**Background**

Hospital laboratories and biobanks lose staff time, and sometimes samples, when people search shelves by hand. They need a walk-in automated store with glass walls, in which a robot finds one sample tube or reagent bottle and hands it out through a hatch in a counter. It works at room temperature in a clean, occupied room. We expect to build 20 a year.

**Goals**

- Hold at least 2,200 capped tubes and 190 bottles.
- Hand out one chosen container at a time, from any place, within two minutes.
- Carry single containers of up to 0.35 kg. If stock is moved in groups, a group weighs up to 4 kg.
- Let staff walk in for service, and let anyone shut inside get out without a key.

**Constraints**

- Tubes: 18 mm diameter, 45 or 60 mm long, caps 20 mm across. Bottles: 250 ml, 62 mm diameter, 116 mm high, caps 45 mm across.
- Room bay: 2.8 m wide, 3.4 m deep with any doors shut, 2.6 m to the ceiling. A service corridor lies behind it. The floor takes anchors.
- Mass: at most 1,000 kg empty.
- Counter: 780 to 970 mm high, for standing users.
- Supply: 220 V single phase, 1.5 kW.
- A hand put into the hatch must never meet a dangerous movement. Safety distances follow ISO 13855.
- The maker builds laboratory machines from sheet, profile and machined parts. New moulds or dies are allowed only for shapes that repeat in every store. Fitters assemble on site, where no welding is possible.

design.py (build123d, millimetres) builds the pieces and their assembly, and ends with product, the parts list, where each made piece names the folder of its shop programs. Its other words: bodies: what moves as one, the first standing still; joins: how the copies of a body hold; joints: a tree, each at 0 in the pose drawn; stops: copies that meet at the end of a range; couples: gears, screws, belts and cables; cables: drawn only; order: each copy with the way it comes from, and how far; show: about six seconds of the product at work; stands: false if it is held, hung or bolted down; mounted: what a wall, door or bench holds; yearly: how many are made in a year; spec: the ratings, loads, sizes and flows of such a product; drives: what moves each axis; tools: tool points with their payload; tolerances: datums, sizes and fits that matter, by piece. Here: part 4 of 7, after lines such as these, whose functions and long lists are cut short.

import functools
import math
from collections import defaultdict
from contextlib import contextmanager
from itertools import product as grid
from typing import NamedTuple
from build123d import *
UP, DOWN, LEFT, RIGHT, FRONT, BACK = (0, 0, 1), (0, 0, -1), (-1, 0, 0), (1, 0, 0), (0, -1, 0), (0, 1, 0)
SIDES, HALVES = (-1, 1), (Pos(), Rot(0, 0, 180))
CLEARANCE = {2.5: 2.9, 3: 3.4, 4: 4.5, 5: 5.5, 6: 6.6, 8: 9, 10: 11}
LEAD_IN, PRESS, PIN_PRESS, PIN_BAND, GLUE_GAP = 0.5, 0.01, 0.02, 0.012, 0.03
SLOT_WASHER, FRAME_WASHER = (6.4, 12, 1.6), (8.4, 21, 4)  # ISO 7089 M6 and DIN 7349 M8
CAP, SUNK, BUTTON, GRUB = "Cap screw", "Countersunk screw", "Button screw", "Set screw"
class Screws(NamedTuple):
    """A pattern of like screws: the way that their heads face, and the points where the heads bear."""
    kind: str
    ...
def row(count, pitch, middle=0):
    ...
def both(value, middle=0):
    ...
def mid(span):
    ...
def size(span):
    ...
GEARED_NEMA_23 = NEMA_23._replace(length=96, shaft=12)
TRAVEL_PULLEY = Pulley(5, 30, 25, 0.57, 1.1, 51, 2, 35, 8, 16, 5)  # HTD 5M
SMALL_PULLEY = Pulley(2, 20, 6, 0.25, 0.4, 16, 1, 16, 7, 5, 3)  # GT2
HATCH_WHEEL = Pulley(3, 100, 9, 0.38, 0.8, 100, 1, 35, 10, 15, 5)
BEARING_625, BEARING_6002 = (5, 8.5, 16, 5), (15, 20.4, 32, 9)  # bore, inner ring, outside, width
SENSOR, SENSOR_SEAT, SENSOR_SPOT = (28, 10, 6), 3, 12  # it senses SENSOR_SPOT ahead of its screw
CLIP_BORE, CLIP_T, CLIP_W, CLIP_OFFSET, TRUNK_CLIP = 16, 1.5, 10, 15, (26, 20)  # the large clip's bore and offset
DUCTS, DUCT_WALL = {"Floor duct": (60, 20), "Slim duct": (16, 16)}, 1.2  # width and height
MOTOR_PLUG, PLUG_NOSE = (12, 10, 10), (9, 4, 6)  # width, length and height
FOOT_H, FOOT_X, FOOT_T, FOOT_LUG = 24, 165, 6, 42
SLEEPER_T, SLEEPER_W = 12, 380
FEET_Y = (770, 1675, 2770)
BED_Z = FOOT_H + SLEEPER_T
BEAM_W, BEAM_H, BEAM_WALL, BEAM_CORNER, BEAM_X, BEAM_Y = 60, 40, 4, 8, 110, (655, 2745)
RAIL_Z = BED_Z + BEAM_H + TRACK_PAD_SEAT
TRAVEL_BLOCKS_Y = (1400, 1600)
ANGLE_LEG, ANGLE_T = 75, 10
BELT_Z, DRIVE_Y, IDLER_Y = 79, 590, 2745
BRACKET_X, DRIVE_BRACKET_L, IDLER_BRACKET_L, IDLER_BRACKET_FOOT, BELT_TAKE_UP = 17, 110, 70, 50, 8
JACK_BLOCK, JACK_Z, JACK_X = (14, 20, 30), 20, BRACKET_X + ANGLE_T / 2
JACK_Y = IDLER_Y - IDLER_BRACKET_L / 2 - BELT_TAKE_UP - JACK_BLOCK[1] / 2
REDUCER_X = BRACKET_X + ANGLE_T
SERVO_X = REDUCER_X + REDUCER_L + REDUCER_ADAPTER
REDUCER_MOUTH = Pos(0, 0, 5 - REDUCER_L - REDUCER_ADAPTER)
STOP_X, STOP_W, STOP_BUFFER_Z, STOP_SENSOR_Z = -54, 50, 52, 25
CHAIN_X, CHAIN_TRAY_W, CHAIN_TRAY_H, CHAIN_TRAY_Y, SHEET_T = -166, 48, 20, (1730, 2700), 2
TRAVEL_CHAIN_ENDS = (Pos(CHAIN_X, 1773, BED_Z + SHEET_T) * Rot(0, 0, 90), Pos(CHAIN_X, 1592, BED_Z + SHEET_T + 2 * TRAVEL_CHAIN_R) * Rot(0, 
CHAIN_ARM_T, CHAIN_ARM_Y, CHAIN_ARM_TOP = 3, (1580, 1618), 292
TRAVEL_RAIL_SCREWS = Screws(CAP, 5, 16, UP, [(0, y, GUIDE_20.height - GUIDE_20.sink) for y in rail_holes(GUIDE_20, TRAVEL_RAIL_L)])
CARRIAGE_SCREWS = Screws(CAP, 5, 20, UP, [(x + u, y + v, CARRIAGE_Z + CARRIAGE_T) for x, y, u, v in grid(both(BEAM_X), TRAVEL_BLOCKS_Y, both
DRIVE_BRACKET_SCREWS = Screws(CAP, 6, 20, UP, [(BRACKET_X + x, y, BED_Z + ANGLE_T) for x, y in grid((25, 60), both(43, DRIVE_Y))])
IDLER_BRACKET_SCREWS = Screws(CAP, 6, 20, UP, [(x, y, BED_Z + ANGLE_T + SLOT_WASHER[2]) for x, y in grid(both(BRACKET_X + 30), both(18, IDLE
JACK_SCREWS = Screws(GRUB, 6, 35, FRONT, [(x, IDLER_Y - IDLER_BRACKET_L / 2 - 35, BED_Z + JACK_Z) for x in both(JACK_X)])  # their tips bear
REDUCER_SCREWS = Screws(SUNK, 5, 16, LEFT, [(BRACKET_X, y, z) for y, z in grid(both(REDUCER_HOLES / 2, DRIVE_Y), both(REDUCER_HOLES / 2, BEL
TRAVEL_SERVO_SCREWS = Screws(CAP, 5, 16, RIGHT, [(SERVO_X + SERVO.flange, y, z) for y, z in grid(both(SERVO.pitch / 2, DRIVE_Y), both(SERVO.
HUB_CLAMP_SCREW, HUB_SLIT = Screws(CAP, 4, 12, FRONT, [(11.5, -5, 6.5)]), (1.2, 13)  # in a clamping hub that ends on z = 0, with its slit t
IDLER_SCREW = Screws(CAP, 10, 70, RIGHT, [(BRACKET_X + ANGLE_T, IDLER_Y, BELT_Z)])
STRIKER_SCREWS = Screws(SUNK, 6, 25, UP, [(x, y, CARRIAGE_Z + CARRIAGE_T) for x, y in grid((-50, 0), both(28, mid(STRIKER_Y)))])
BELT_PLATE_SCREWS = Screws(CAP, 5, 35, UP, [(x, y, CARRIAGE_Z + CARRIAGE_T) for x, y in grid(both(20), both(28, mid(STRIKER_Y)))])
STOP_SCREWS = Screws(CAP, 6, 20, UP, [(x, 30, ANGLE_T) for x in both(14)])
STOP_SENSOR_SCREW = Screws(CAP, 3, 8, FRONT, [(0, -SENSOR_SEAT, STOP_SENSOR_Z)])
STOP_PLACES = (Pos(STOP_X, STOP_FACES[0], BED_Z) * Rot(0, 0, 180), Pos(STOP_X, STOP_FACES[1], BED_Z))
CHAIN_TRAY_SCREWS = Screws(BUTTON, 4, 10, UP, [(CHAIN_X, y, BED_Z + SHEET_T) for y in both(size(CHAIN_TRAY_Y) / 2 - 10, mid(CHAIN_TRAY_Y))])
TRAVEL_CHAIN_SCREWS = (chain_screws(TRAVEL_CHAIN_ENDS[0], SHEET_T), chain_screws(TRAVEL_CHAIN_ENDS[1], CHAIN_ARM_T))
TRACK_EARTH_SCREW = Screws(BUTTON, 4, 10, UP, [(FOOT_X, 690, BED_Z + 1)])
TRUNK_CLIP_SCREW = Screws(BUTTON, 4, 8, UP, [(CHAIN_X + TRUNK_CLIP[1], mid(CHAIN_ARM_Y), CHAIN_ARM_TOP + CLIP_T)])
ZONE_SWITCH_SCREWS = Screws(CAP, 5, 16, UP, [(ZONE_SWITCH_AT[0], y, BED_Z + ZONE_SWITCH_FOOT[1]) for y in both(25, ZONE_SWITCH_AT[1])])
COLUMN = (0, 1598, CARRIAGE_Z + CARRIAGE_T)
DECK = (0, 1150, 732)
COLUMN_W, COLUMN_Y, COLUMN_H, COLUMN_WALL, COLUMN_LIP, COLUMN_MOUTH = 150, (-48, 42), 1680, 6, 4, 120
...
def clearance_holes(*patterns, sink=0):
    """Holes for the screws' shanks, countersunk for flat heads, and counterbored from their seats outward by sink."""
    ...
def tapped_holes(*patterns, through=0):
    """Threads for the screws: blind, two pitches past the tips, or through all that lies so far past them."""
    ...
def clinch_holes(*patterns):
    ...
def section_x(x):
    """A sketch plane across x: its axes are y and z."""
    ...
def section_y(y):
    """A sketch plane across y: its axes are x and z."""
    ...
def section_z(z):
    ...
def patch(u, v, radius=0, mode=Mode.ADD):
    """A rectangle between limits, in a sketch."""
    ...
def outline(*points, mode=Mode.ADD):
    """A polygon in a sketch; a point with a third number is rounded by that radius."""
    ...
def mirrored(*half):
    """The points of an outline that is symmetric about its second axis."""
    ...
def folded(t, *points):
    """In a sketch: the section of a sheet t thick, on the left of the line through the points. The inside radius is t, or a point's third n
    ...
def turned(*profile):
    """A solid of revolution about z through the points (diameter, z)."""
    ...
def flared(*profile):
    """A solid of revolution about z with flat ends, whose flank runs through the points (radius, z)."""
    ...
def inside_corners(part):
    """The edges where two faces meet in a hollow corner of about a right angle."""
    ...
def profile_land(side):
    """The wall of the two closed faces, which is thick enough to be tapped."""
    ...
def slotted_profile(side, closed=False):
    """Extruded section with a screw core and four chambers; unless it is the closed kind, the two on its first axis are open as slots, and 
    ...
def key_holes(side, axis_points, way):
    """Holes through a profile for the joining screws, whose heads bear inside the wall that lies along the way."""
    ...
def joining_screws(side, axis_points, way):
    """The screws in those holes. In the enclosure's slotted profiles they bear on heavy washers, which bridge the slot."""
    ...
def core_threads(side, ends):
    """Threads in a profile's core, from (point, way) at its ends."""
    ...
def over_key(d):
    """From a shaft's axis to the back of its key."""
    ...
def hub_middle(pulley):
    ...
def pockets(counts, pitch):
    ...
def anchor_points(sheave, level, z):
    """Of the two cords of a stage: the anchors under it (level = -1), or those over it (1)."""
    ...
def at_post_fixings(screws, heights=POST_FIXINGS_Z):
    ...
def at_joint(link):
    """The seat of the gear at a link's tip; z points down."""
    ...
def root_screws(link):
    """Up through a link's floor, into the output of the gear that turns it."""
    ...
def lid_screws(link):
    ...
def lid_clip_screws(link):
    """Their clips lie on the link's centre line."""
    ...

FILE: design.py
def make_cross_rail():
    """Along x; the shelves lie on z = 0."""
    with BuildPart() as rail:
        with BuildSketch(section_x(0)):
            with Locations((0, -PROFILE / 2)):
                add(slotted_profile(PROFILE))
        extrude(amount=CROSS_RAIL_LENGTH / 2, both=True)
        core_threads(PROFILE, [((-s * CROSS_RAIL_LENGTH / 2, 0, -PROFILE / 2), (s, 0, 0)) for s in SIDES])
        tapped_holes(*[moved(SHELF_SCREWS[LONG_BAY], Pos(0, y, 0)) for y in both(LONG_BAY / 2)], through=0.5)
    return rail.part


def make_rack_base():
    """Under the four posts that stand in line across a bank."""
    with BuildPart() as base:
        block(both(LANE), both(RACK_BASE_W / 2), (FOOT_H, BED_Z))
        bores(10, [(x, 0, FOOT_H) for x in RACK_FEET_X], UP, SLEEPER_T)  # M10 for the levelling feet
        clearance_holes(RACK_BASE_SCREWS)
    return base.part


def make_rack_brace():
    """Along x from its first hole; the leg that is bolted to the posts lies on z = 0."""
    ends, heel = (-BRACE_END, round(BRACE_RUN.length) + BRACE_END), -BRACE_GAUGE
    with BuildPart() as brace:
        block(ends, (heel, heel + BRACE_LEG), (0, BRACE_T))
        block(ends, (heel, heel + BRACE_T), (0, BRACE_LEG))
        bores(CLEARANCE[6], [(x, 0, 0) for x in (0, BRACE_RUN.length)], UP, BRACE_T)
    return brace.part


def make_shelf(bay):
    """A tongue at each end lies on half of a cross rail; between the posts its edges are folded down.
    Between each two trays it has windows for their feet, one set for an inner lane and one for an outer; the aisle lies toward -x."""
    feet = [x - AISLE / 2 - (lane + 0.5) * LANE + u for (lane, x), u in grid(enumerate(TRAY_X), both(TRAY_FOOT_X))]
    with BuildPart() as shelf:
        with BuildSketch(section_y(0)):
            folded(SHEET_T, (LANE / 2, SHEET_T - SHELF_EDGE), (LANE / 2, SHEET_T), (-LANE / 2, SHEET_T), (-LANE / 2, SHEET_T - SHELF_EDGE))
        extrude(amount=(bay - PROFILE) / 2 - 1, both=True)
        block(both(CROSS_RAIL_LENGTH / 2 - 1), both(bay / 2 - 0.5), (0, SHEET_T))
        with BuildSketch():
            with Locations(*grid(feet, row(bay // TRAY_PITCH + 1, TRAY_PITCH))):
                RectangleRounded(TRAY_FOOT_L + 2 * TRAY_PLAY, TRAY_PITCH - 2 * (TRAY_FOOT_Y - TRAY_PLAY), 2)
        extrude(amount=SHEET_T, mode=Mode.SUBTRACT)
        clearance_holes(SHELF_SCREWS[bay])
    return shelf.part


def make_long_shelf():
    return make_shelf(LONG_BAY)


def make_short_shelf():
    return make_shelf(SHORT_BAY)


def tunnel_section():
    """Its sides lean enough for the mould to part along them."""
    with BuildSketch(section_x(0)) as section:
        outline(*mirrored((TUNNEL[0] / 2 + TUNNEL[1] * math.tan(math.radians(TUNNEL_LEAN)), 0), (TUNNEL[0] / 2, TUNNEL[1], TUNNEL_CORNER)))
    return section.sketch


def tray_foot(height):
    """A tapered tab under the rear wall, about x = 0, with a rib across it that runs up into the top."""
    wall, top, slope = (TRAY[1] - TRAY_WALL) / 2, height - TRAY_WALL / 2, math.tan(math.radians(RIB_DRAFT))
    tip = TRAY_WALL / 2 - TRAY_FOOT_H * math.tan(math.radians(TRAY_DRAFT))
    tab = ([(TRAY_FOOT_L / 2 - TRAY_FOOT_TAPER, -TRAY_FOOT_H), (TRAY_FOOT_L / 2, 0)], [(wall + y, z) for y, z in mirrored((tip, -TRAY_FOOT_H), (TRAY_WALL / 2, 0))])
    rib = ([(RIB_TIP / 2 + (z + TRAY_FOOT_H) * slope, z) for z in (-TRAY_FOOT_H, top)],
           [(TRAY_FOOT_Y + TRAY_FOOT_TAPER, -TRAY_FOOT_H), (wall, -TRAY_FOOT_H), (wall, 0), (wall - TRAY_WALL, top), (TRAY_FOOT_Y - top * slope, top), (TRAY_FOOT_Y, 0)])
    with BuildPart(mode=Mode.PRIVATE) as foot:
        for front, side in (tab, rib):
            with BuildPart():
                with BuildSketch(section_y(0)):
                    outline(*mirrored(*front))
                extrude(amount=TRAY[1], dir=BACK)
                with BuildSketch(section_x(0)):
                    outline(*side)
                extrude(amount=TRAY_FOOT_L, both=True, mode=Mode.INTERSECT)
    return foot.part


def make_tray(height, d, counts, pitch):
    """A shell that is open below, with a cup for each container. The blade enters by a notch in each end and lifts the cups' floors; its pins enter two sockets.
    The shell's and the ribs' inside corners are rounded by half the wall, and the top's edge by one wall more. Cups and sockets meet floor and top in 45 degree bevels"""
    slope, depth, ceiling = math.tan(math.radians(TRAY_DRAFT)), height - POCKET_FLOOR, height - TRAY_WALL
    floor, pin, upright = (d + POCKET_PLAY) / 2, TRAY_PIN[0] / 2 + TRAY_PLAY, (Align.CENTER, Align.CENTER, Align.MIN)
    mouth, foot = floor + depth * slope, tray_foot(height)
    with BuildPart() as cup:
        flared((floor + TRAY_WALL, TUNNEL[1]), (mouth + TRAY_WALL, ceiling - CUP_ROOT), (mouth + TRAY_WALL + CUP_ROOT, ceiling))
    with BuildPart() as pocket:
        flared((floor - TRAY_FILLET, POCKET_FLOOR), (floor, POCKET_FLOOR + TRAY_FILLET), (mouth, height - POCKET_ENTRY + mouth - floor), (floor + POCKET_ENTRY, height))
    with BuildPart() as tray:
        with BuildSketch():
            Rectangle(*TRAY)
        extrude(amount=height, taper=TRAY_DRAFT)
        fillet(tray.edges().group_by(Axis.Z)[1], TRAY_CORNER)
        fillet(tray.edges().group_by(Axis.Z)[-1], TRAY_FILLET + TRAY_WALL)
        with BuildSketch():
            Rectangle(TRAY[0] - 2 * TRAY_WALL, TRAY[1] - 2 * TRAY_WALL)
        extrude(amount=ceiling, taper=TRAY_DRAFT, mode=Mode.SUBTRACT)
        fillet(tray.edges(Select.LAST).group_by(Axis.Z)[1], TRAY_CORNER - TRAY_WALL)
        with Locations(*[half * Pos(x, 0) for half, x in grid(HALVES, both(TRAY_FOOT_X))]):
            add(foot)
        fillet(inside_corners(tray.part), TRAY_FILLET)
        with Locations(*[(x, y, TUNNEL[1]) for x, y in TRAY_PINS]):
            Cone(pin + SOCKET_WALL, pin + SOCKET_WALL + depth * slope, depth, align=upright)
            Cone(pin, pin - depth * slope, depth, align=upright, mode=Mode.SUBTRACT)
        chamfer(inside_corners(tray.part), TRAY_FILLET)
        extrude(tunnel_section(), amount=TRAY[0], both=True, mode=Mode.SUBTRACT)
        with Locations(*pockets(counts, pitch)):
            add(cup.part)
            add(pocket.part, mode=Mode.SUBTRACT)
    return tray.part


def make_tube_tray():
    return make_tray(TUBE_TRAY_H, TUBE_D, TUBE_POCKETS, TUBE_PITCH)


def make_bottle_tray():
    return make_tray(BOTTLE_TRAY_H, BOTTLE_D, BOTTLE_POCKETS, BOTTLE_PITCH)


# ================================================================ counter and hatch
def make_bulkhead():
    """A pan whose flanges lie about x = 0, under a seam of the panels."""
    web, tip, y, z, corner = -FLANGE / 2, FLANGE / 2, (SHEET_T, BACK_Y), (0, COUNTER_H - SHEET_T), 2 * SHEET_T + 2
    with BuildPart() as bulkhead:
        with BuildSketch(section_z(corner)):
            folded(SHEET_T, (tip, y[1]), (web, y[1]), (web, y[0]), (tip, y[0]))
        extrude(amount=size(z) - 2 * corner)
        with BuildSketch(section_y(y[0] + corner)):
            folded(SHEET_T, (tip, z[1]), (web, z[1]), (web, z[0]), (tip, z[0]))
        extrude(amount=size(y) - 2 * corner, dir=BACK)
        bores(BULKHEAD_CABLE_D, [(web, v, w) for v, w in BULKHEAD_CABLES], RIGHT, SHEET_T)
        bores(CLEARANCE[8], [(0, v, 0) for v in both(130, mid(y))], UP, SHEET_T)  # for the floor's M8 anchors
        clearance_holes(moved(HATCH_PLATE_SCREWS[-1], Pos(HATCH_W / 2, *HATCH[1:])), BULKHEAD_EARTH[4])
        clinch_holes(FRONT_SCREWS, BACK_SCREWS, LIP_SCREWS)
    return bulkhead.part


def make_counter_top(span):
    with BuildPart() as top:
        with BuildSketch(section_x(span[0])):
            folded(SHEET_T, (COUNTER_D, COUNTER_H - REAR_LIP), (COUNTER_D, COUNTER_H), (0, COUNTER_H), (0, COUNTER_H - FRONT_LIP))
        extrude(amount=size(span))
        clearance_holes(on_bulkheads(LIP_SCREWS, span), TOP_EARTH)
    return top.part


def make_left_top():
    return make_counter_top(TOPS_X[0])


def make_right_top():
    return make_counter_top(TOPS_X[1])


def front_panel(span):
    block((span[0] + PANEL_GAP / 2, span[1] - PANEL_GAP / 2), (0, SHEET_T), (KICK, COUNTER_H - FRONT_LIP - PANEL_GAP))
    clearance_holes(on_bulkheads(FRONT_SCREWS, span))


def make_outer_front():
    with BuildPart() as panel:
        front_panel(FRONTS_X[0])
    return panel.part


def make_inner_front():
    with BuildPart() as panel:
        front_panel(FRONTS_X[1])
    return panel.part


def make_bowed_front():
    left, right = HATCH_X
    apex = (HATCH_W / 2 - BOW_TAB) * math.tan(math.radians(BOW_ANGLE))
    with BuildPart() as panel:
        with BuildSketch(section_z(KICK)):
            folded(SHEET_T, (left + PANEL_GAP / 2, 0), (left + BOW_TAB, 0), (HATCH[0], -apex, BOW_RADIUS), (right - BOW_TAB, 0), (right - PANEL_GAP / 2, 0))
        extrude(amount=COUNTER_H - SHEET_T - KICK - 1)
        clearance_holes(on_bulkheads(FRONT_SCREWS, HATCH_X))
    return panel.part


def make_screen_front():
    with BuildPart() as panel:
        front_panel(FRONTS_X[3])
        block(both(SCREEN_BODY[0] / 2 + 1, SCREEN_AT[0]), (0, SHEET_T), both(SCREEN_BODY[1] / 2 + 1, SCREEN_AT[1]), Mode.SUBTRACT)
        clearance_holes(SCREEN_SCREWS)
    return panel.part


def make_switch_front():
    with BuildPart() as panel:
        front_panel(FRONTS_X[4])
        bores(PANEL_HOLE + 0.5, [(x, 0, z) for x, z in PANEL_PARTS.values()], BACK, SHEET_T)
        clearance_holes(FRONT_EARTH)
    return panel.part


def back_panel(span):
    block((span[0] + PANEL_GAP / 2, span[1] - PANEL_GAP / 2), (BACK_Y, COUNTER_D), (KICK, COUNTER_H - REAR_LIP - PANEL_GAP))
    clearance_holes(on_bulkheads(BACK_SCREWS, span))


def make_left_back():
    with BuildPart() as panel:
        back_panel(TOPS_X[0])
    return panel.part


def make_hatch_back():
    with BuildPart() as panel:
        back_panel(HATCH_X)
    return panel.part


def make_control_plate():
    """The right back panel: it carries the controls, and has air slots above and below them."""
    with BuildPart() as panel:
        back_panel(TOPS_X[1])
        bores(BULKHEAD_CABLE_D, [(CONTROL_CABLE_AT[0], BACK_Y, CONTROL_CABLE_AT[1])], BACK, SHEET_T)
        with BuildSketch(section_y(BACK_Y)):
            with Locations(*[(DIN_AT[0], z) for z in VENTS_Z]):
                with GridLocations(VENT_PITCH, 1, VENT_COUNT, 1):
                    SlotOverall(*VENT, rotation=90)
        extrude(amount=SHEET_T, dir=BACK, mode=Mode.SUBTRACT)
        clinch_holes(DIN_SCREWS, WALL_SCREWS, EARTH_SCREW, moved(BOARD_SCREWS, ON_CONTROL_PLATE))
    return panel.part


def make_apron():
    """From the hatch's origin, like the pieces that follow."""
    front, back = -HATCH[1], COUNTER_D - HATCH[1]
    with BuildPart() as apron:
        with BuildSketch(section_z(APRON_SPACER[1])):
            with BuildLine():
                Polyline((-HATCH_W / 2, front), (-HATCH_W / 2, back), (HATCH_W / 2, back), (HATCH_W / 2, front))
                ThreePointArc((HATCH_W / 2, front), (0, front - APRON_BOW), (-HATCH_W / 2, front))
            make_face()
            SlotCenterPoint((0, back), (0, 0), NOTCH_W, mode=Mode.SUBTRACT)
            patch((0, HATCH_W / 2), (back - APRON_CUT_BACK, back), mode=Mode.SUBTRACT)
        extrude(amount=SHEET_T, dir=UP)
        clearance_holes(APRON_SCREWS)
    return apron.part


def make_hatch_plate():
    with BuildPart() as plate:
        with BuildSketch():
            patch(HATCH_PLATE_X, HATCH_PLATE_Y, 3)
            Circle(SLEW_RELIEF / 2, mode=Mode.SUBTRACT)
            with Locations(*HATCH_MOTOR_HOLES):  # slots, to draw the belt tight
                SlotCenterToCenter(HATCH_TAKE_UP, CLEARANCE[4], mode=Mode.SUBTRACT)
        extrude(amount=-HATCH_PLATE_T)
        tapped_holes(SLEW_SCREWS, APRON_SCREWS, HATCH_SENSOR_SCREW, through=HATCH_PLATE_T)
        tapped_holes(*HATCH_PLATE_SCREWS.values())
    return plate.part


def make_hub():
    shaft, pilot, under = HATCH_WHEEL.bore, SLEW_BORE - 0.02, SWIVEL_Z - HUB_T
    with BuildPart() as hub:
        turned((0, HUB_END), (shaft - 1, HUB_END), (shaft, HUB_END + LEAD_IN), (shaft, HUB_STEP), (pilot - 1, HUB_STEP), (pilot, HUB_STEP + LEAD_IN), (pilot, SLEW_H), (HUB_NECK, SLEW_H), (HUB_NECK, under),
               (HUB_D, under), (HUB_D, SWIVEL_Z), (HUB_PILOT - 0.02, SWIVEL_Z), (HUB_PILOT - 0.02, SWIVEL_Z + HUB_PILOT_H - LEAD_IN), (HUB_PILOT - 1.02, SWIVEL_Z + HUB_PILOT_H), (0, SWIVEL_Z + HUB_PILOT_H))
        block((shaft / 2 - HUB_FLAT, shaft), both(shaft), (HUB_END, HATCH_BELT_Z - HATCH_WHEEL.half), Mode.SUBTRACT)
        tapped_holes(HUB_SCREWS)
        clearance_holes(SWIVEL_SCREWS)
    return hub.part


def make_swivel_beam():
    """At each end a shallow seat takes a bottle, and a nest in its floor takes a tube."""
    top = SWIVEL_Z + SWIVEL[2]
    with BuildPart() as beam:
        block(both(SWIVEL[0] / 2), both(SWIVEL[1] / 2), (SWIVEL_Z, top))
        for width, length, depth in ((BOTTLE_SEAT[0], BOTTLE_SEAT[0], BOTTLE_SEAT[1]), (NEST[0], NEST[1], BOTTLE_SEAT[1] + NEST[2])):
            with BuildSketch(section_z(top)):
                with GridLocations(1, 2 * NEST_Y, 1, 2):
                    RectangleRounded(width, length, NEST_CORNER)
            extrude(amount=-depth, mode=Mode.SUBTRACT)
        chamfer([edge for wire in beam.faces().sort_by(Axis.Z)[-1].inner_wires() for edge in wire.edges()], SEAT_ENTRY)
        bores(NEST_BOSS + 1, [(0, y, SWIVEL_Z) for y in both(NEST_Y)], UP, SWIVEL[2])
        seats(HUB_PILOT, [(0, 0, SWIVEL_Z)], UP, HUB_PILOT_H + 1)
        tapped_holes(SWIVEL_SCREWS)
        clearance_holes(NEST_SCREWS)
    return beam.part


def nest_plan():
    with BuildSketch(section_z(NEST_TOP)) as plan:
        RectangleRounded(NEST[0] - 0.6, NEST[1] - 0.6, NEST_CORNER)
    return plan.sketch


def make_nest():
    """About its own axis. Its boss reaches down through the beam; the cone in its floor centres a tube's foot, and drains."""
    bottom = SWIVEL_Z - NEST_DROP
    with BuildPart() as nest:
        extrude(nest_plan(), amount=STAR_T - NEST[2])
        rounds(NEST_BOSS, [(0, 0, bottom)], UP, NEST_TOP - bottom)
        bores(NEST_BORE, [(0, 0, bottom + 7)], UP, NEST_TOP)
        cones(NEST_BORE + 2 * POCKET_ENTRY, [(0, 0, NEST_TOP)], DOWN, POCKET_ENTRY)
        cones(NEST_BORE, [(0, 0, bottom + 7)], DOWN, 5)
        bores(NEST_BORE - 10, [(0, 0, bottom)], UP, NEST_TOP)
        tapped_holes(seen_from((0, NEST_Y, 0), NEST_SCREWS))
    return nest.part


def make_nest_star():
    """A rubber sheet on the nest; its six petals bend down round a tube and hold it upright."""
    with BuildPart() as star:
        extrude(nest_plan(), amount=STAR_T)
        with BuildSketch(section_z(NEST_TOP)):
            Circle(STAR_HOLE / 2)
            for angle in (30, 90, 150):
                SlotOverall(NEST_BOSS, 2, rotation=angle)
        extrude(amount=STAR_T, mode=Mode.SUBTRACT)
    return star.part


def make_glass_sill(span):
    """A stock channel for the front pane, bonded to a counter top."""
    with BuildPart() as sill:
        block(span, both(SILL_SIDE / 2, SILL_Y), (COUNTER_H, COUNTER_H + SILL_SIDE))
        block(span, both(GLASS_SLOT / 2, SILL_Y), (COUNTER_H + SILL_FLOOR, COUNTER_H + SILL_SIDE), Mode.SUBTRACT)
    return sill.part


def make_left_sill():
    return make_glass_sill(TOPS_X[0])


def make_right_sill():
    return make_glass_sill(TOPS_X[1])


# ================================================================ enclosure
def make_corner_post():
    """Its rails lie toward +x and +y."""
    with BuildPart() as post:
        extrude(slotted_profile(CORNER), amount=CREST_H)
        for way in (RIGHT, BACK):
            key_holes(CORNER, [(0, 0, z) for z in RAILS_Z], way)
    return post.part


def mullion(side):
    """A post between a sill and a top rail, with its slots on x."""
    with BuildSketch(section_z(CLEAR_Z[0])) as section:
        add(slotted_profile(side))
    extrude(section.sketch, amount=size(CLEAR_Z))
    core_threads(side, [((0, 0, CLEAR_Z[0]), UP), ((0, 0, CLEAR_Z[1]), DOWN)])


def make_middle_post():
    with BuildPart() as post:
        mullion(CORNER)
    return post.part


def make_wall_post():
    with BuildPart() as post:
        mullion(RAIL)
    return post.part


def make_door_post():
    with BuildPart() as post:
        mullion(RAIL)
        tapped_holes(HINGE_SCREWS, *BUTTON_BOX_SCREWS, through=1)
        bores(CABLE_BUSH[1], [(0, -RAIL / 2, BUTTON_BOX_Z)], BACK, RAIL)  # for the lead between the two button boxes
    return post.part


def glazing_rail(span, posts, way):
    """Along x, about its own axis, with a slot above and below; its posts stand along the way."""
    with BuildSketch(section_x(span[0])) as section:
        add(slotted_profile(RAIL), rotation=90)
    extrude(section.sketch, amount=size(span))
    core_threads(RAIL, [((span[0], 0, 0), RIGHT), ((span[1], 0, 0), LEFT)])
    if posts:
        key_holes(RAIL, [(x, 0, 0) for x in posts], way)


def make_front_rail():
    with BuildPart() as rail:
        glazing_rail(END_SPAN, [], DOWN)
        tapped_holes(seen_from((0, SILL_Y, RAILS_Z[1]), SCANNER_BRACKET_SCREWS), through=1)
    return rail.part


def make_scanner_bracket():
    """It holds the scanner behind the front rail, with its head toward the glass."""
    front, step = SILL_Y + RAIL / 2, CLEAR_Z[1] - 2
    with BuildPart() as bracket:
        with BuildSketch(section_x(SCANNER_AT[0])):
            folded(SCANNER_BRACKET_T, (front, ROOM_H), (front, step), (SCANNER_AT[1], step), (SCANNER_AT[1], SCANNER_AT[2] - RAIL / 2))
        extrude(amount=SCANNER_BRACKET_W / 2, both=True)
        clearance_holes(SCANNER_BRACKET_SCREWS)
        clinch_holes(SCANNER_SCREWS)
    return bracket.part


def make_rear_rail():
    with BuildPart() as rail:
        glazing_rail(END_SPAN, DOOR_POST_X, DOWN)
        tapped_holes(seen_from((0, ROOM_Y[1], RAILS_Z[1]), DOOR_LOCK_SCREWS), through=1)
    return rail.part


def make_rear_sill():
    with BuildPart() as rail:
        glazing_rail(END_SPAN, DOOR_POST_X, UP)
    return rail.part


def make_right_rail():
    """As the sill; turned over, it is the top rail."""
    with BuildPart() as rail:
        glazing_rail(SIDE_SPAN, [RIGHT_POST_Y], UP)
    return rail.part


def make_left_rail():
    """As the sill; turned over, it is the top rail, so both faces are tapped for the wall."""
    with BuildPart() as rail:
        glazing_rail(SIDE_SPAN, [*WALL_POSTS_Y, LEFT_POST_Y], UP)
        for s in SIDES:
            bores(4, [(x + u, s * RAIL / 2, 0) for x, u in grid(WALL_PANELS_Y, WALL_SCREWS_Y)], (0, -s, 0), profile_land(RAIL))
    return rail.part


def wall_panel():
    block((0, WALL_T), both(WALL_PANEL_W / 2 - 0.5), (0, WALL_H))
    clearance_holes(WALL_PANEL_SCREWS)


def make_wall_panel():
    with BuildPart() as panel:
        wall_panel()
        bores(LEAD_HOLE_D, [(0, BULKHEAD_CABLES[0][0] - WALL_PANELS_Y[0], BULKHEAD_CABLES[0][1])], RIGHT, WALL_T)
    return panel.part


def make_detector_panel():
    with BuildPart() as panel:
        wall_panel()
        clearance_holes(seen_from((WALL_X, WALL_PANELS_Y[1], 0), DETECTOR_SCREWS))
        bores(LEAD_HOLE_D, [(0, DETECTOR_AT[0] - WALL_PANELS_Y[1], DETECTOR_AT[1])], RIGHT, WALL_T)
    return panel.part


# ================================================================ where each copy goes, and in what order
places, bodies, joins = defaultdict(list), defaultdict(list, frame=[]), []
orders = [[]]  # the order of assembly, followed by the groups that are being built aside
screw_sizes, duct_sizes, rollers, floor_ducts = {}, {}, {}, []
FIRST, WOUND, OVERHEAD = "first", "wound", [(0, -40, 0), (0, 0, 1500)]


def facing(point, z, x=None):
    return Location(Plane(point, x_dir=x, z_dir=z))


def join(how, *copies):
    """The first copy to each of the others."""
    joins.extend([copies[0], other, how] for other in copies[1:])


class Station(NamedTuple):
    """An origin that pieces are placed from, and the body that they move with."""
    origin: Location
    body: str

    def on(self, body):
        return self._replace(body=body)

    def at(self, place):
        return self._replace(origin=self.origin * place)

    def point(self, point):
        return [round(v, 3) for v in (self.origin * Pos(point)).position]

    def way(self, way):
        return [round(a - b, 3) for a, b in zip(self.point(way), self.point((0, 0, 0)))]

    def copies(self, name, *where):
        first = len(places[name])
        places[name] += [self.origin * place for place in where or [Pos()]]
        names = [f"{name}-{k + 1}" for k in range(first, len(places[name]))]
        bodies[self.body] += names
        return names

    def step(self, copies, way, travel=80):
        """They come in from one way, or by a list of moves that is given from their place outward."""
        if way == FIRST:
            how = {}
        elif way == WOUND:
            how = {"in_place": WOUND}
        elif isinstance(way, list):
            how = {"path": [self.way(move) for move in way]}
        else:
            how = {"from": self.way(way), "travel": travel}
        orders[-1].append({"put": copies, **how})
        return copies

    def put(self, name, way, *where, travel=80):
        return self.step(self.copies(name, *where), way, travel)

    def put_unit(self, name, moving, body, way, *where, travel=80):
        """The fixed and the moving part of a bought unit."""
        return self.step(self.copies(name, *where) + self.on(body).copies(moving, *where), way, travel)

    def screw(self, *patterns, brought=None):
        """Where something lies in line with them, they are first brought in sideways."""
        for screws in patterns:
            name = f"{screws.kind} M{screws.d}x{screws.length}"
            screw_sizes[name] = screws[:3]
            travel = screws.length + 10
            way = [tuple(Vector(screws.way) * travel), *brought] if brought else screws.way
            self.put(name, way, *[facing(seat, screws.way) for seat in screws.seats], travel=travel)

    @contextmanager
    def aside(self, name, way, travel=80):
        orders.append([])
        yield
        steps = orders.pop()
        orders[-1].append({"group": name, "steps": steps})
        self.step(["@" + name], way, travel)


FLOOR = Station(Pos(), "frame")
CARRIAGE = Station(Pos(COLUMN), "carriage")
PLATFORM = Station(Pos(DECK), "platform")
FORK = PLATFORM.at(Pos(0, FORK_Y, FORK_BED_T))
LOWER_STAGE, MIDDLE_STAGE, BLADE, SLIDER = FORK.on("lower stage"), FORK.on("middle stage"), FORK.on("blade"), PLATFORM.on("slider")
SHOULDER, UPPER, FORE = SLIDER.at(ON_SLIDER_PLATE), PLATFORM.at(AT_SHOULDER).on("upper arm"), PLATFORM.at(AT_ELBOW).on("forearm")
HAND = PLATFORM.at(Pos(GRIPPER)).on("gripper")
SWIVEL_BASE = FLOOR.at(Pos(HATCH))


def set_screw(pulley, flat, length):
    """It bears on a flat, or on the key, so far from the axis."""
    return Screws(GRUB, pulley.screw, length, RIGHT, [(flat + length, 0, hub_middle(pulley))])


def fit_pulley(shaft, name, pulley, place, way, flat, length):
    shaft.put(name, way, place)
    shaft.screw(moved(set_screw(pulley, flat, length), place))


def fit_small_pulley(shaft, place, way):
    fit_pulley(shaft, "Small pulley", SMALL_PULLEY, place, way, SMALL_PULLEY.bore / 2 - 0.5, 5)


def fit_sensor(station, screw, along, name="Home sensor"):
    station.put(name, screw.way, facing(Vector(screw.seats[0]) - Vector(screw.way) * SENSOR_SEAT, screw.way, along))
    station.screw(screw)


def fit_grommet(station, name, wall, point, way):
    join("snap", *station.put(name, way, facing(point, way), travel=20), wall)


def fit_clinch_nuts(station, sheet, face, *patterns):
    """They are pressed into the far face of the sheet, which lies across the screws at that place."""
    for screws in patterns:
        way = against(screws.way)
        join("press", sheet, *station.put(f"Clinch nut M{screws.d}", way, *[facing([face if w else v for v, w in zip(seat, way)], way) for seat in screws.seats], travel=10))


def fit_earth_screw(station, screw, tail):
    """The toothed ring lies under its head, on a patch that is masked from the coat."""
    station.put("Earth terminal", screw.way, facing(Vector(screw.seats[0]) - Vector(screw.way), screw.way, tail))
    station.screw(screw)


def fit_earth_stud(station, stud):
    """The screw comes through the sheet from outside; ring and nut go on inside."""
    inward = against(stud.way)
    station.screw(stud)
    for name, depth in (("Earth terminal", SHEET_T), ("Earth nut", SHEET_T + 1)):
        station.put(name, inward, facing(Vector(stud.seats[0]) + Vector(inward) * depth, inward, DOWN), travel=20)

def fit_chain_end(station, place, screws):
    station.put("Chain end", against(screws.way), place, travel=20)
    station.screw(screws)


def fit_clip(station, screw, toward, name="Cable clip"):
    station.put(name, screw.way, facing(Vector(screw.seats[0]) - Vector(screw.way) * CLIP_T, screw.way, toward))
    station.screw(screw)


def fit_duct(kind, length, start, along, way=UP, on=None):
    """It is stuck by its adhesive back to a piece, or else to the floor."""
    name = f"{kind} {length}"
    duct_sizes[name] = (*DUCTS[kind], length)
    duct, = FLOOR.put(name, way, facing(start, way, along), travel=20)
    if on:
        join("glue", duct, on)
    else:
        floor_ducts.append(duct)


def fit_floor_ducts():
    fit_duct("Floor duct", 120, (140, CROSS_DUCT_Y, 0), LEFT)
    fit_duct("Floor duct", 260, (FRONT_DUCT_X, 530, 0), BACK)
    for y in (530, 1520):
        fit_duct("Floor duct", 900, (TRACK_DUCT_X, y, 0), BACK)
    fit_duct("Slim duct", 650, (300, CROSS_DUCT_Y, 0), RIGHT)
    fit_duct("Slim duct", 2450, (SIDE_DUCT_X, 500, 0), BACK)


def fit_track():
    plates = FLOOR.put("Drive base", UP) + FLOOR.put("Switch strip", UP) + FLOOR.put("Sleeper", UP) + FLOOR.put("Idler base", UP)
    join("weld", plates[-1], *FLOOR.put("Jack block", UP, *[Pos(x, JACK_Y, BED_Z) for x in both(JACK_X)]))
    for x, half in zip(both(BEAM_X), HALVES):
        beam = FLOOR.put("Track beam", UP, Pos(x, mid(BEAM_Y), BED_Z))
        join("weld", *beam, *plates, *FLOOR.put("Rail pad", UP, Pos(x, mid(BEAM_Y), RAIL_Z) * half))
    FLOOR.put("Levelling foot", DOWN, *[Pos(x, y, FOOT_H) * HALVES[x < 0] for x, y in grid(both(FOOT_X), FEET_Y)], travel=30)
    FLOOR.put("Floor anchor", UP, *[Pos(x, y) for x, y in grid(both(FOOT_X + FOOT_LUG), FEET_Y)])
    for x in both(BEAM_X):
        seat = FLOOR.at(Pos(x, mid(BEAM_Y), RAIL_Z))
        seat.put("Travel rail", UP, Rot(0, 0, 90))
        seat.screw(TRAVEL_RAIL_SCREWS)
        FLOOR.on("carriage").put("Travel block", BACK, *[facing((x, y, RAIL_Z), UP, BACK) for y in TRAVEL_BLOCKS_Y], travel=1400)
    with FLOOR.aside("travel drive", UP):
        FLOOR.put("Drive bracket", FIRST)
        face = facing((REDUCER_X, DRIVE_Y, BELT_Z), LEFT, UP)
        FLOOR.step(FLOOR.copies("Reducer", face) + FLOOR.on("travel pulley").copies("Reducer output", face) + FLOOR.on("travel rotor").copies("Reducer input", face), RIGHT)
        FLOOR.screw(REDUCER_SCREWS)
        fit_pulley(FLOOR.on("travel pulley"), "Travel pulley", TRAVEL_PULLEY, facing((0, DRIVE_Y, BELT_Z), LEFT, UP), LEFT, over_key(TRAVEL_PULLEY.bore), 6)
        FLOOR.put_unit("Travel servo", "Travel rotor", "travel rotor", RIGHT, facing((SERVO_X, DRIVE_Y, BELT_Z), LEFT, UP))
        FLOOR.screw(TRAVEL_SERVO_SCREWS)
        FLOOR.on("travel rotor").screw(moved(HUB_CLAMP_SCREW, face * REDUCER_MOUTH))
        join("clamp", "Reducer input-1", "Travel rotor-1")
    FLOOR.screw(DRIVE_BRACKET_SCREWS)
    with FLOOR.aside("travel idler", UP):
        FLOOR.put("Idler bracket", FIRST)
        FLOOR.put_unit("Idler race", "Idler wheel", "travel idler", LEFT, facing((0, IDLER_Y, BELT_Z), RIGHT))
        FLOOR.put("Idler bracket", LEFT, Pos(0, 2 * IDLER_Y, 0) * Rot(0, 0, 180))
        FLOOR.screw(IDLER_SCREW)
        FLOOR.put("Idler nut", LEFT, facing((-BRACKET_X - ANGLE_T, IDLER_Y, BELT_Z), LEFT), travel=20)
    FLOOR.put("Slot washer", UP, *[Pos(x, y, BED_Z + ANGLE_T) for x, y, _ in IDLER_BRACKET_SCREWS.seats])
    FLOOR.screw(IDLER_BRACKET_SCREWS, JACK_SCREWS)
    for end, place in zip(("front stop", "rear stop"), STOP_PLACES):
        stop = FLOOR.at(place)
        with stop.aside(end, UP):
            stop.put("Stop bracket", FIRST)
            stop.put("Travel buffer", FRONT, facing((0, 0, STOP_BUFFER_Z), FRONT))
            fit_sensor(stop, STOP_SENSOR_SCREW, RIGHT, "Limit sensor")
        stop.screw(STOP_SCREWS)
    with FLOOR.aside("chain tray", UP):
        FLOOR.put("Chain tray", FIRST)
        fit_chain_end(FLOOR, TRAVEL_CHAIN_ENDS[0], TRAVEL_CHAIN_SCREWS[0])
    FLOOR.screw(CHAIN_TRAY_SCREWS)
    fit_earth_screw(FLOOR, TRACK_EARTH_SCREW, FRONT)
    FLOOR.put("Zone switch", UP)
    FLOOR.screw(ZONE_SWITCH_SCREWS)
    FLOOR.put("Travel belt", WOUND, facing((0, DRIVE_Y, BELT_Z), RIGHT, BACK))


def fit_lift_screw():
    screw, platform, hung = CARRIAGE.on("lift screw"), CARRIAGE.on("platform"), lambda z: facing((0, 0, z), DOWN, RIGHT)
    screw.step(screw.copies("Ball screw", hung(THRUST_SEAT)) + platform.copies("Ball nut", hung(NUT_BRACKET_Z[1])), FIRST)
    platform.put("Nut bracket", DOWN, travel=700)
    platform.screw(BALL_NUT_SCREWS)
    with CARRIAGE.aside("thrust bearing", UP):
        CARRIAGE.put("Thrust plate", FIRST)
        for z in (THRUST_SEAT, THRUST_SEAT + BEARING_6002[3]):
            CARRIAGE.put_unit("Thrust bearing", "Thrust bearing inner", "lift screw", UP, Pos(0, 0, z))
        CARRIAGE.put("Bearing cap", UP)
        CARRIAGE.screw(BEARING_CAP_SCREWS)
        CARRIAGE.put("Lift buffer", DOWN, *[facing((x, y, THRUST_FACE), DOWN) for x, y in LIFT_BUFFERS])
        fit_sensor(CARRIAGE, LIFT_SENSOR_SCREWS[1], RIGHT, "Limit sensor")
    screw.put("Lock nut", UP, hung(THRUST_TOP))
    screw.put("Coupling", UP, hung(COUPLING_Z[1]))
    with CARRIAGE.aside("lift motor", UP):
        CARRIAGE.put("Motor plate", FIRST)
        CARRIAGE.put_unit("Lift servo", "Lift rotor", "lift screw", UP, hung(MOTOR_PLATE_Z[1]))
        CARRIAGE.screw(LIFT_SERVO_SCREWS)
    screw.screw(*[moved(HUB_CLAMP_SCREW, hung(COUPLING_Z[1]) * end) for end in COUPLING_ENDS])
    join("clamp", "Coupling-1", "Ball screw-1", "Lift rotor-1")


def fit_inner_plate(name, span):
    CARRIAGE.screw(INNER_SCREWS[span])
    for dowel in CARRIAGE.put("Dowel", BACK, *[facing(point, FRONT) for point in INNER_DOWELS[span]]):
        join("press", dowel, name, "Column-1")


def fit_column():
    platform, carriage = CARRIAGE.on("platform"), FLOOR.on("carriage")
    on_rail = lambda x, z: facing((x, RAIL_PAD_Y, z), FRONT, UP)
    with CARRIAGE.aside("column", UP):
        CARRIAGE.put("Column", FIRST)
        fit_grommet(CARRIAGE, "Column grommet", "Column-1", (0, COLUMN_Y[1], COLUMN_CABLE_Z), BACK)
        fit_grommet(CARRIAGE, "Sensor grommet", "Column-1", FOOT_LEAD_AT, BACK)
        fit_earth_screw(CARRIAGE, COLUMN_EARTH_SCREW, DOWN)
        for screw in COLUMN_CLIP_SCREWS:
            fit_clip(CARRIAGE, screw, RIGHT)
        CARRIAGE.put("Lift rail", FRONT, *[on_rail(x, LIFT_RAIL_Z) for x in both(LIFT_RAIL_X)], travel=100)
        CARRIAGE.screw(LIFT_RAIL_SCREWS)
        with platform.aside("saddle", UP, 1200):
            platform.put("Saddle", FIRST)
            platform.put("Lift block", BACK, *[on_rail(x, z) for x, z in grid(both(LIFT_RAIL_X), LIFT_BLOCKS_Z)])
            platform.screw(SADDLE_SCREWS)
        with CARRIAGE.aside("lift screw", UP, COLUMN_H):
            fit_lift_screw()
        fit_inner_plate("Thrust plate-1", THRUST_Z)
        fit_inner_plate("Motor plate-1", MOTOR_PLATE_Z)
        journal = facing((0, 0, FOOT_BEARING_Z), DOWN)
        CARRIAGE.put_unit("Foot bearing", "Foot bearing inner", "lift screw", DOWN, journal, travel=FOOT_BOSS_TOP + 10)
        join("snap", *CARRIAGE.on("lift screw").put("Circlip", DOWN, journal * Pos(0, 0, BEARING_6002[3]), travel=FOOT_BOSS_TOP + 10), "Ball screw-1")
        with CARRIAGE.aside("lower bearing plate", DOWN, FOOT_BOSS_TOP + 10):
            CARRIAGE.put("Foot plate", FIRST)
            CARRIAGE.put("Lift buffer", UP, *[Pos(x, y, FOOT_FACE) for x, y in LIFT_BUFFERS])
            fit_sensor(CARRIAGE, LIFT_SENSOR_SCREWS[0], RIGHT, "Limit sensor")
        fit_inner_plate("Foot plate-1", FOOT_PLATE_Z)
        platform.screw(NUT_BRACKET_SCREWS, brought=[(0, -100, 0)])
        CARRIAGE.put("Column cap", UP)
        CARRIAGE.screw(INNER_SCREWS[PLUG_Z])
        CARRIAGE.put("Column cover", FRONT)
        CARRIAGE.screw(*COVER_SCREWS.values(), *COLUMN_PLUG_SCREWS)
        with CARRIAGE.aside("trough", LEFT):
            CARRIAGE.put("Trough", FIRST)
            fit_chain_end(CARRIAGE, LIFT_CHAIN_FIXED, LIFT_CHAIN_SCREWS)
        CARRIAGE.screw(TROUGH_SCREWS)
        for s, x in ((1, 0), (-1, -COLUMN_W - GUSSET_T)):
            CARRIAGE.put("Gusset", (s, 0, 0), Pos(x, 0, 0))
            CARRIAGE.screw(GUSSET_SCREWS[s])
        with carriage.aside("carriage", DOWN):
            carriage.put("Carriage plate", FIRST)
            carriage.put("Striker", DOWN)
            carriage.screw(STRIKER_SCREWS)
        CARRIAGE.screw(GUSSET_FOOT_SCREWS)
    carriage.screw(CARRIAGE_SCREWS)
    carriage.put("Belt plate", DOWN, travel=15)
    carriage.screw(BELT_PLATE_SCREWS)
    with carriage.aside("chain arm", [(-6, 0, 0), (0, -150, 0), (0, 0, COLUMN_H)]):
        fit_clinch_nuts(carriage, *carriage.put("Chain arm", FIRST), CHAIN_ARM_TOP - CHAIN_ARM_T, TRUNK_CLIP_SCREW)
        fit_chain_end(carriage, TRAVEL_CHAIN_ENDS[1], TRAVEL_CHAIN_SCREWS[1])
        fit_clip(carriage, TRUNK_CLIP_SCREW, LEFT, "Trunk clip")
    CARRIAGE.screw(CHAIN_ARM_SCREWS, brought=[(0, -150, 0), (0, 0, COLUMN_H)])


def fit_fork_drive():
    FORK.put("Gear plate", FIRST)
    with FORK.aside("fork motor", BACK):
        FORK.put_unit("Fork motor", "Fork rotor", "fork rotor", FIRST, facing((0, GEAR_PLATE_Y[1], PINION_Z), FRONT, UP))
        FORK.on("fork rotor").put("Pinion", FRONT, facing((0, 0, PINION_Z), BACK, UP))
        FORK.on("fork rotor").screw(Screws(GRUB, 3, 4, UP, [(0, (RACK_W + PINION_HUB_L) / 2, PINION_Z + over_key(GEARED_NEMA_23.shaft) + 4)]))
    FORK.screw(FORK_MOTOR_SCREWS)
    for s, body in zip(SIDES, ("left gear", "right gear")):
        tooth = (s * math.sin(math.radians(WHEEL_PHASE)), 0, math.cos(math.radians(WHEEL_PHASE)))
        FORK.on(body).put("Idler gear", FRONT, facing((s * WHEEL_X, 0, WHEEL_Z), BACK, tooth))
        FORK.put("Shoulder screw", FRONT, facing((s * WHEEL_X, GEAR_PLATE_Y[0], WHEEL_Z), FRONT))


def fit_deck():
    PLATFORM.put("Deck", FIRST)
    for name, hole in (("Deck grommet", DECK_CABLE_HOLE), *grid(["Lead grommet"], DECK_LEAD_HOLES)):
        fit_grommet(PLATFORM, name, "Deck-1", (*hole, 0), UP)
    with FORK.aside("fork bed", UP):
        FORK.put("Fork bed", FIRST)
        for s, stud, point in zip(SIDES, fit_anchors(FORK, "Fork bed-1", "Bed anchor", LOWER_SHEAVE, -1), anchor_points(LOWER_SHEAVE, -1, LOWER_SHEAVE.z)):
            join("press", stud, *FORK.put("Fork buffer", (s, 0, 0), facing(point, (s, 0, 0)) * Pos(0, 0, ANCHOR_D / 2), travel=20))
        fit_sensor(FORK, FORK_SENSOR_SCREW, RIGHT, "Centre sensor")
    FORK.screw(FORK_BED_SCREWS)
    for dowel in FORK.put("Dowel", UP, *[facing((x, y, -FORK_DOWEL_SINK), DOWN) for x, y in FORK_DOWELS]):
        join("press", dowel, "Fork bed-1", "Deck-1")
    with FORK.aside("fork drive", DOWN):
        fit_fork_drive()
    FORK.screw(GEAR_PLATE_SCREWS)
    PLATFORM.put("Front beam", DOWN)
    PLATFORM.screw(FRONT_BEAM_SCREWS)
    PLATFORM.put_unit("Stroke motor", "Lead screw", "lead screw", DOWN, Pos(*LEAD_AT, -DECK_T) * Rot(0, 0, -90), travel=650)
    PLATFORM.screw(STROKE_MOTOR_SCREWS)
    PLATFORM.put("Tray sensor", UP)
    PLATFORM.screw(TRAY_SENSOR_SCREWS)
    PLATFORM.put("Camera foot", UP)
    PLATFORM.screw(CAMERA_FOOT_SCREWS)
    PLATFORM.put("Camera post", UP)
    PLATFORM.screw(CAMERA_POST_SCREWS)


def fit_cord_ends(station, sheave, level):
    """The studs of two cords, each with its nut. Returns the studs."""
    studs = []
    for s, point in zip(SIDES, anchor_points(sheave, level, sheave.z)):
        studs += station.put("Cord stud", (s, 0, 0), facing(point, (s, 0, 0)), travel=40)
        station.put("Cord nut", (-s, 0, 0), facing(point, (-s, 0, 0), BACK) * Pos(0, 0, ANCHOR_FLAT), travel=20)
    return studs


def fit_anchors(station, holder, name, sheave, level):
    tip = (0, 0, -level)
    for s, point in zip(SIDES, anchor_points(sheave, level, sheave.z)):
        join("press", holder, *station.put(name, tip, facing(point, tip, (s, 0, 0))))
    return fit_cord_ends(station, sheave, level)


def fit_sheaves(station, sheave, level):
    for s, side in zip(SIDES, ("left", "right")):
        station.put_unit("Sheave race", "Sheave", f"{level} {side} sheave", UP, Pos(s * SHEAVE_X, s * sheave.y, sheave.z))
    station.screw(SHEAVE_SCREWS[sheave])


def fit_guides(station, name, screws, z):
    """Each bar comes from the side with its rollers; then its side screws are set."""
    for side, half in zip(("rear", "front"), HALVES):
        bar = station.at(half)
        with bar.aside(f"{side} {name.lower()}", [(0, 20, 0), (0, 0, CAMERA_POST_H)]):
            bar.put(name, FIRST)
            for x in ROLLERS_X:
                body = f"roller {len(rollers) + 1}"
                rollers[body] = bar.at(facing((x, GUIDE_Y[0], z), FRONT))
                rollers[body].put_unit("Roller stud", "Roller", body, UP, travel=20)
        bar.screw(screws)
        bar.put("Side screw", [(0, 20, 0), (0, 0, CAMERA_POST_H)], *[facing((x, LOWER_W / 2 - GROOVE_DEPTH + SLIDE_PLAY, z), BACK) for x in SIDE_SCREWS_X])


def fit_fork():
    with LOWER_STAGE.aside("lower stage", UP):
        LOWER_STAGE.put("Lower stage", FIRST)
        fit_anchors(LOWER_STAGE, "Lower stage-1", "Stage anchor", MIDDLE_SHEAVE, -1)
        join("glue", "Lower stage-1", *LOWER_STAGE.put("Magnet", DOWN, Pos(0, FORK_SENSOR_AT[1], LOWER_Z[0])))
        LOWER_STAGE.put("Fork rack", DOWN)
        LOWER_STAGE.screw(RACK_SCREWS)
        fit_sheaves(LOWER_STAGE, LOWER_SHEAVE, "lower")
    fit_guides(FORK, "Fork guide", FORK_GUIDE_SCREWS, BED_ROLLERS_Z)
    with MIDDLE_STAGE.aside("middle stage", UP):
        MIDDLE_STAGE.put("Middle stage", FIRST)
        fit_anchors(MIDDLE_STAGE, "Middle stage-1", "Stage anchor", LOWER_SHEAVE, 1)
        fit_sheaves(MIDDLE_STAGE, MIDDLE_SHEAVE, "middle")
    fit_guides(MIDDLE_STAGE, "Stage guide", STAGE_GUIDE_SCREWS, STAGE_ROLLERS_Z)
    with BLADE.aside("blade", UP):
        BLADE.put("Blade", FIRST)
        join("press", "Blade-1", *BLADE.put("Tray pin", UP, *[Pos(x, y, BLADE_Z[1]) for x, y in TRAY_PINS]))
        BLADE.put("Blade anchor", DOWN, *HALVES)
        BLADE.screw(*[moved(BLADE_ANCHOR_SCREWS, half) for half in HALVES])
        fit_cord_ends(BLADE, MIDDLE_SHEAVE, 1)
    for half in HALVES:
        BLADE.at(half).put("Blade gib", BACK, travel=10)
        BLADE.at(half).screw(GIB_SCREWS)


def fit_boards(*stations):
    for bay in stations:
        bay.put("Board standoff", UP, *[Pos(x, y, 0) for x, y, _ in BOARD_SCREWS.seats])
        raised = bay.at(Pos(0, 0, STANDOFF_H))
        raised.put("Axis board", UP)
        raised.screw(BOARD_SCREWS)


def fit_post():
    on_rail = lambda z: facing((POST_X, POST_INSIDE[1], z), FRONT, UP)
    with PLATFORM.aside("picker post", UP, 650):
        PLATFORM.put("Picker post", FIRST)
        PLATFORM.put("Long rail", FRONT, on_rail(STROKE_RAIL_Z))
        PLATFORM.screw(STROKE_RAIL_SCREWS)
        fit_sensor(PLATFORM, STROKE_SENSOR_SCREW, UP)
        for screw in POST_CLIP_SCREWS:
            fit_clip(PLATFORM, screw, BACK)
        for z in reversed(POST_BLOCKS_Z):
            PLATFORM.put("Post block", DOWN, Pos(0, 0, z), travel=z + POST_BLOCK_T)
        PLATFORM.screw(at_post_fixings(POST_BLOCK_SCREWS, POST_BLOCKS_Z))
    PLATFORM.screw(POST_SCREWS, brought=OVERHEAD)
    with SLIDER.aside("slider", UP, 260):
        SLIDER.put("Slider", FIRST)
        SLIDER.put("Small block", BACK, *[on_rail(z) for z in SLIDER_BLOCKS_Z])
        SLIDER.screw(SLIDER_SCREWS, STROKE_FLAG)
        SLIDER.put("Lead nut", DOWN, Pos(*LEAD_AT, SLIDER_Z[0]))
        SLIDER.screw(LEAD_NUT_SCREWS)
    with PLATFORM.aside("post head", UP):
        PLATFORM.put("Post head", FIRST)
        join("press", "Post head-1", PLATFORM.put_unit("Small bearing", "Small bearing inner", "lead screw", DOWN, Pos(*LEAD_AT, POST_PLUG_Z[0]))[0])
    PLATFORM.screw(at_post_fixings(POST_BLOCK_SCREWS, POST_FIXINGS_Z[-1:]))
    PLATFORM.put("Post cover", FRONT)
    PLATFORM.screw(at_post_fixings(POST_COVER_SCREW))

def fit_gripper():
    HAND.put("Gripper web", FIRST)
    on_rail = lambda y: facing((0, y, WEB_Z[0]), DOWN, BACK)
    HAND.put("Grip rail", DOWN, on_rail(0))
    HAND.screw(GRIP_RAIL_SCREWS)
    screw = HAND.on("grip screw")
    fingers = [HAND.on(body).at(Rot(0, 0, turn) * Pos(0, JAW_Y, 0)) for body, turn in (("rear finger", 0), ("front finger", 180))]
    for finger in fingers:
        finger.put("Grip block", BACK, on_rail(JAW_BLOCK))
    with screw.aside("fingers", DOWN):
        screw.put("Grip screw", FIRST, facing((0, 0, GRIP_SCREW_Z), FRONT, DOWN))
        for finger in fingers:
            with finger.aside(finger.body, BACK):
                jaw = finger.put("Finger", FIRST)
                join("glue", *jaw, *finger.put("Grip nut", BACK, facing((0, 0, GRIP_SCREW_Z), BACK)))  # with retaining compound
                join("glue", *jaw, *finger.put("Finger pad", FRONT, *[Rot(0, 0, -s * VEE_FLANK) * Pos(s * PAD_OUT, 0, 0) for s in SIDES]))
    for finger in fingers:
        finger.screw(JAW_SCREWS)
    for name, end in (("front end", HAND), ("rear end", HAND.at(Rot(0, 0, 180)))):
        with end.aside(name, FRONT):
            plate = end.put("End plate", FIRST)
            join("press", *plate, end.put_unit("Small bearing", "Small bearing inner", "grip screw", BACK, facing((0, -GRIP_RAIL_L / 2, GRIP_SCREW_Z), FRONT))[0])
        end.screw(END_PLATE_SCREWS[-1])
    with HAND.aside("grip motor", [(0, 25, 0), (0, 0, 40)]):
        HAND.put_unit("Grip motor", "Grip rotor", "grip rotor", FIRST, facing((0, -GRIP_RAIL_L / 2, GRIP_MOTOR_Z), FRONT, LEFT))
        fit_small_pulley(HAND.on("grip rotor"), facing((0, GRIP_BELT_Y, GRIP_MOTOR_Z), BACK, LEFT), FRONT)
    HAND.screw(GRIP_MOTOR_SCREWS)
    fit_small_pulley(screw, facing((0, GRIP_BELT_Y, GRIP_SCREW_Z), FRONT, DOWN), FRONT)
    HAND.put("Grip belt", WOUND, facing((0, GRIP_BELT_Y, GRIP_SCREW_Z), FRONT, UP))
    for s, name in zip(SIDES, ("Gripper left", "Gripper right")):
        HAND.put(name, (s, 0, 0))
        HAND.screw(WEB_SIDE_SCREWS[s])


def fit_joint(station, link, name, joint, driven):
    """The motor and gear at a link's tip, and its lid. The gear's output lies as the station that it drives."""
    seat, rim = station.at(at_joint(link)), link.under + LINK_H
    rotor = seat.on(joint + " rotor").at(Rot(0, 0, 45))
    on_floor = Pos(0, 0, -LINK_FLOOR)
    toward_root = on_floor * Rot(0, 0, -90)
    motor, _ = seat.step(seat.copies("Joint motor", toward_root) + rotor.copies("Joint rotor", on_floor), DOWN)
    seat.screw(JOINT_MOTOR_SCREWS)
    seat.step(seat.copies("Joint gear") + rotor.copies("Wave generator") + driven.copies("Gear output", facing((0, 0, link.under - link.drop), DOWN, RIGHT)), UP)
    seat.screw(GEAR_SCREWS)
    rotor.screw(WAVE_SCREW)
    join("press", motor, *seat.put("Motor plug", [(-PLUG_NOSE[1] - 1, 0, 0), (0, 0, -200)], toward_root))
    for x in link.floor_holes:
        fit_grommet(station, "Small grommet", name + "-1", (x, 0, link.under), DOWN)
    if link.lid_clips:
        with station.aside(name.lower() + " lid", UP):
            lid, = station.put(name + " lid", FIRST)
            for screw in lid_clip_screws(link):
                fit_clinch_nuts(station, lid, rim, screw)
                fit_clip(station, screw, BACK, "Loop clip")
    else:
        lid, = station.put(name + " lid", UP)
    station.screw(lid_screws(link))
    for x in link.lid_holes:
        fit_grommet(station, "Lid grommet", lid, (x, 0, rim + LID_T), UP)


def fit_picker():
    with SLIDER.aside("shoulder", FRONT):
        SHOULDER.put("Shoulder", FIRST)
        fit_clip(SHOULDER, SHOULDER_CLIP_SCREW, RIGHT)
        SLIDER.put("Slider plate", BACK)
        SHOULDER.screw(HEEL_SCREWS)
    SLIDER.screw(SLIDER_PLATE_SCREWS)
    fit_joint(SHOULDER, SHOULDER_LINK, "Shoulder", "shoulder", UPPER)
    from_below = [(0, 0, -GEAR_L - 4), (0, -300, 0)]
    for station, link, name, joint, driven in ((UPPER, UPPER_ARM, "Upper arm", "elbow", FORE), (FORE, FOREARM, "Forearm", "wrist", HAND.at(Rot(0, 0, 90)))):
        with PLATFORM.aside(station.body, from_below):
            station.put(name, FIRST)
            fit_joint(station, link, name, joint, driven)
        station.screw(root_screws(link))
    HAND.put("Neck", from_below)
    HAND.screw(NECK_SCREWS)
    with HAND.aside("gripper", from_below):
        fit_gripper()
    HAND.screw(*NECK_SIDE_SCREWS.values())


def fit_platform():
    with PLATFORM.aside("platform frame", FRONT, 120):
        PLATFORM.put("Back plate", FIRST)
        fit_chain_end(PLATFORM, LIFT_CHAIN_MOVING, PLATFORM_CHAIN_SCREWS)
        PLATFORM.put("Cheek", FRONT, Pos(), Pos(-2 * CHEEK_X, 0, 0))
        PLATFORM.screw(CHEEK_SCREWS)
    PLATFORM.screw(BACK_PLATE_SCREWS, brought=OVERHEAD)
    with PLATFORM.aside("deck", UP, 130):
        fit_deck()
    PLATFORM.screw(DECK_SCREWS)
    with PLATFORM.aside("front cover", FRONT):
        PLATFORM.put("Front cover", FIRST)
        PLATFORM.put("Code reader", BACK)
        PLATFORM.screw(READER_SCREWS)
    PLATFORM.screw(FRONT_COVER_SCREWS)
    fit_fork()
    fit_boards(*map(PLATFORM.at, BOARD_PLACES))
    with PLATFORM.aside("hood", UP):
        PLATFORM.put("Hood", FIRST)
        PLATFORM.put("Receiving rack", UP)
        PLATFORM.screw(RECEIVER_SCREWS)
    PLATFORM.screw(HOOD_SCREWS)
    with PLATFORM.aside("camera", UP):
        PLATFORM.put("Camera bracket", FIRST)
        top = (CAMERA_POST_AT[0], CAMERA_Y, CAMERA_POST_H)
        PLATFORM.put("Camera", DOWN, Pos(top))
        PLATFORM.screw(CAMERA_SCREWS)
        PLATFORM.put("Lens", DOWN, Pos(top) * Pos(0, 0, -CAMERA_L))
    PLATFORM.screw(CAMERA_BRACKET_SCREW)
    fit_post()
    for k in (0, 1):
        join("rests", *PLATFORM.put("Tube", UP, Pos(RECEIVER_AT[0] + k * RECEIVER_PITCH, RECEIVER_AT[1], HOOD_H + RECEIVER_FLOOR)), "Receiving rack-1")
    fit_picker()


def fit_lane(x, frames):
    """One lane, built level by level between its posts. Returns the shelves by level and bay."""
    shelves, posts = {}, [Pos(x + u, y, 0) * half for y, (u, half) in grid(frames, zip(RACK_POSTS_X, HALVES))]
    with FLOOR.aside(f"lane at {x:g}", UP, RACK_H):
        uprights = FLOOR.put("Rack post", FIRST, *posts)
        for level in reversed(LEVELS):
            FLOOR.put("Cross rail", UP, *[Pos(x, y, level) for y in frames], travel=RACK_H - level + PROFILE)
            for u, way in zip(RACK_POSTS_X, (RIGHT, LEFT)):
                FLOOR.screw(joining_screws(PROFILE, [(x + u, y, level - PROFILE / 2) for y in frames], way))
            for bay in zip(frames, frames[1:]):
                middle = FLOOR.at(Pos(x, mid(bay), level))
                shelves[level, bay], = middle.put("Long shelf" if size(bay) == LONG_BAY else "Short shelf", UP, HALVES[x < 0], travel=RACK_H - level + SHELF_EDGE)
                middle.screw(SHELF_SCREWS[size(bay)])
        for upright, cap in zip(uprights, FLOOR.put("Post cap", UP, *[post * Pos(0, 0, RACK_H - POST_CAP_H) for post in posts])):
            join("press", upright, cap)
    return shelves


def fit_rack_bolts(s, length, grip, points, in_the_open=False):
    """From the bank's outer side through what lies so deep under the points, with a washer at each end."""
    out, washer = Vector(s, 0, 0), SLOT_WASHER[2]
    sideways = [(0, -PROFILE, 0), (s * 3 * LANE, 0, 0)]
    to_head = sideways[-1:] if in_the_open else sideways
    for way, depth, brought in ((out, 0, to_head), (-out, grip, sideways)):
        FLOOR.put("Slot washer", [tuple(way * 10), *brought], *[facing(Vector(p) - out * depth, way) for p in points])
    FLOOR.screw(Screws(CAP, 6, length, (s, 0, 0), [tuple(Vector(p) + out * washer) for p in points]), brought=to_head)
    FLOOR.put("Rack nut", [tuple(-out * 20), *sideways], *[facing(Vector(p) - out * (grip + washer), -out) for p in points])
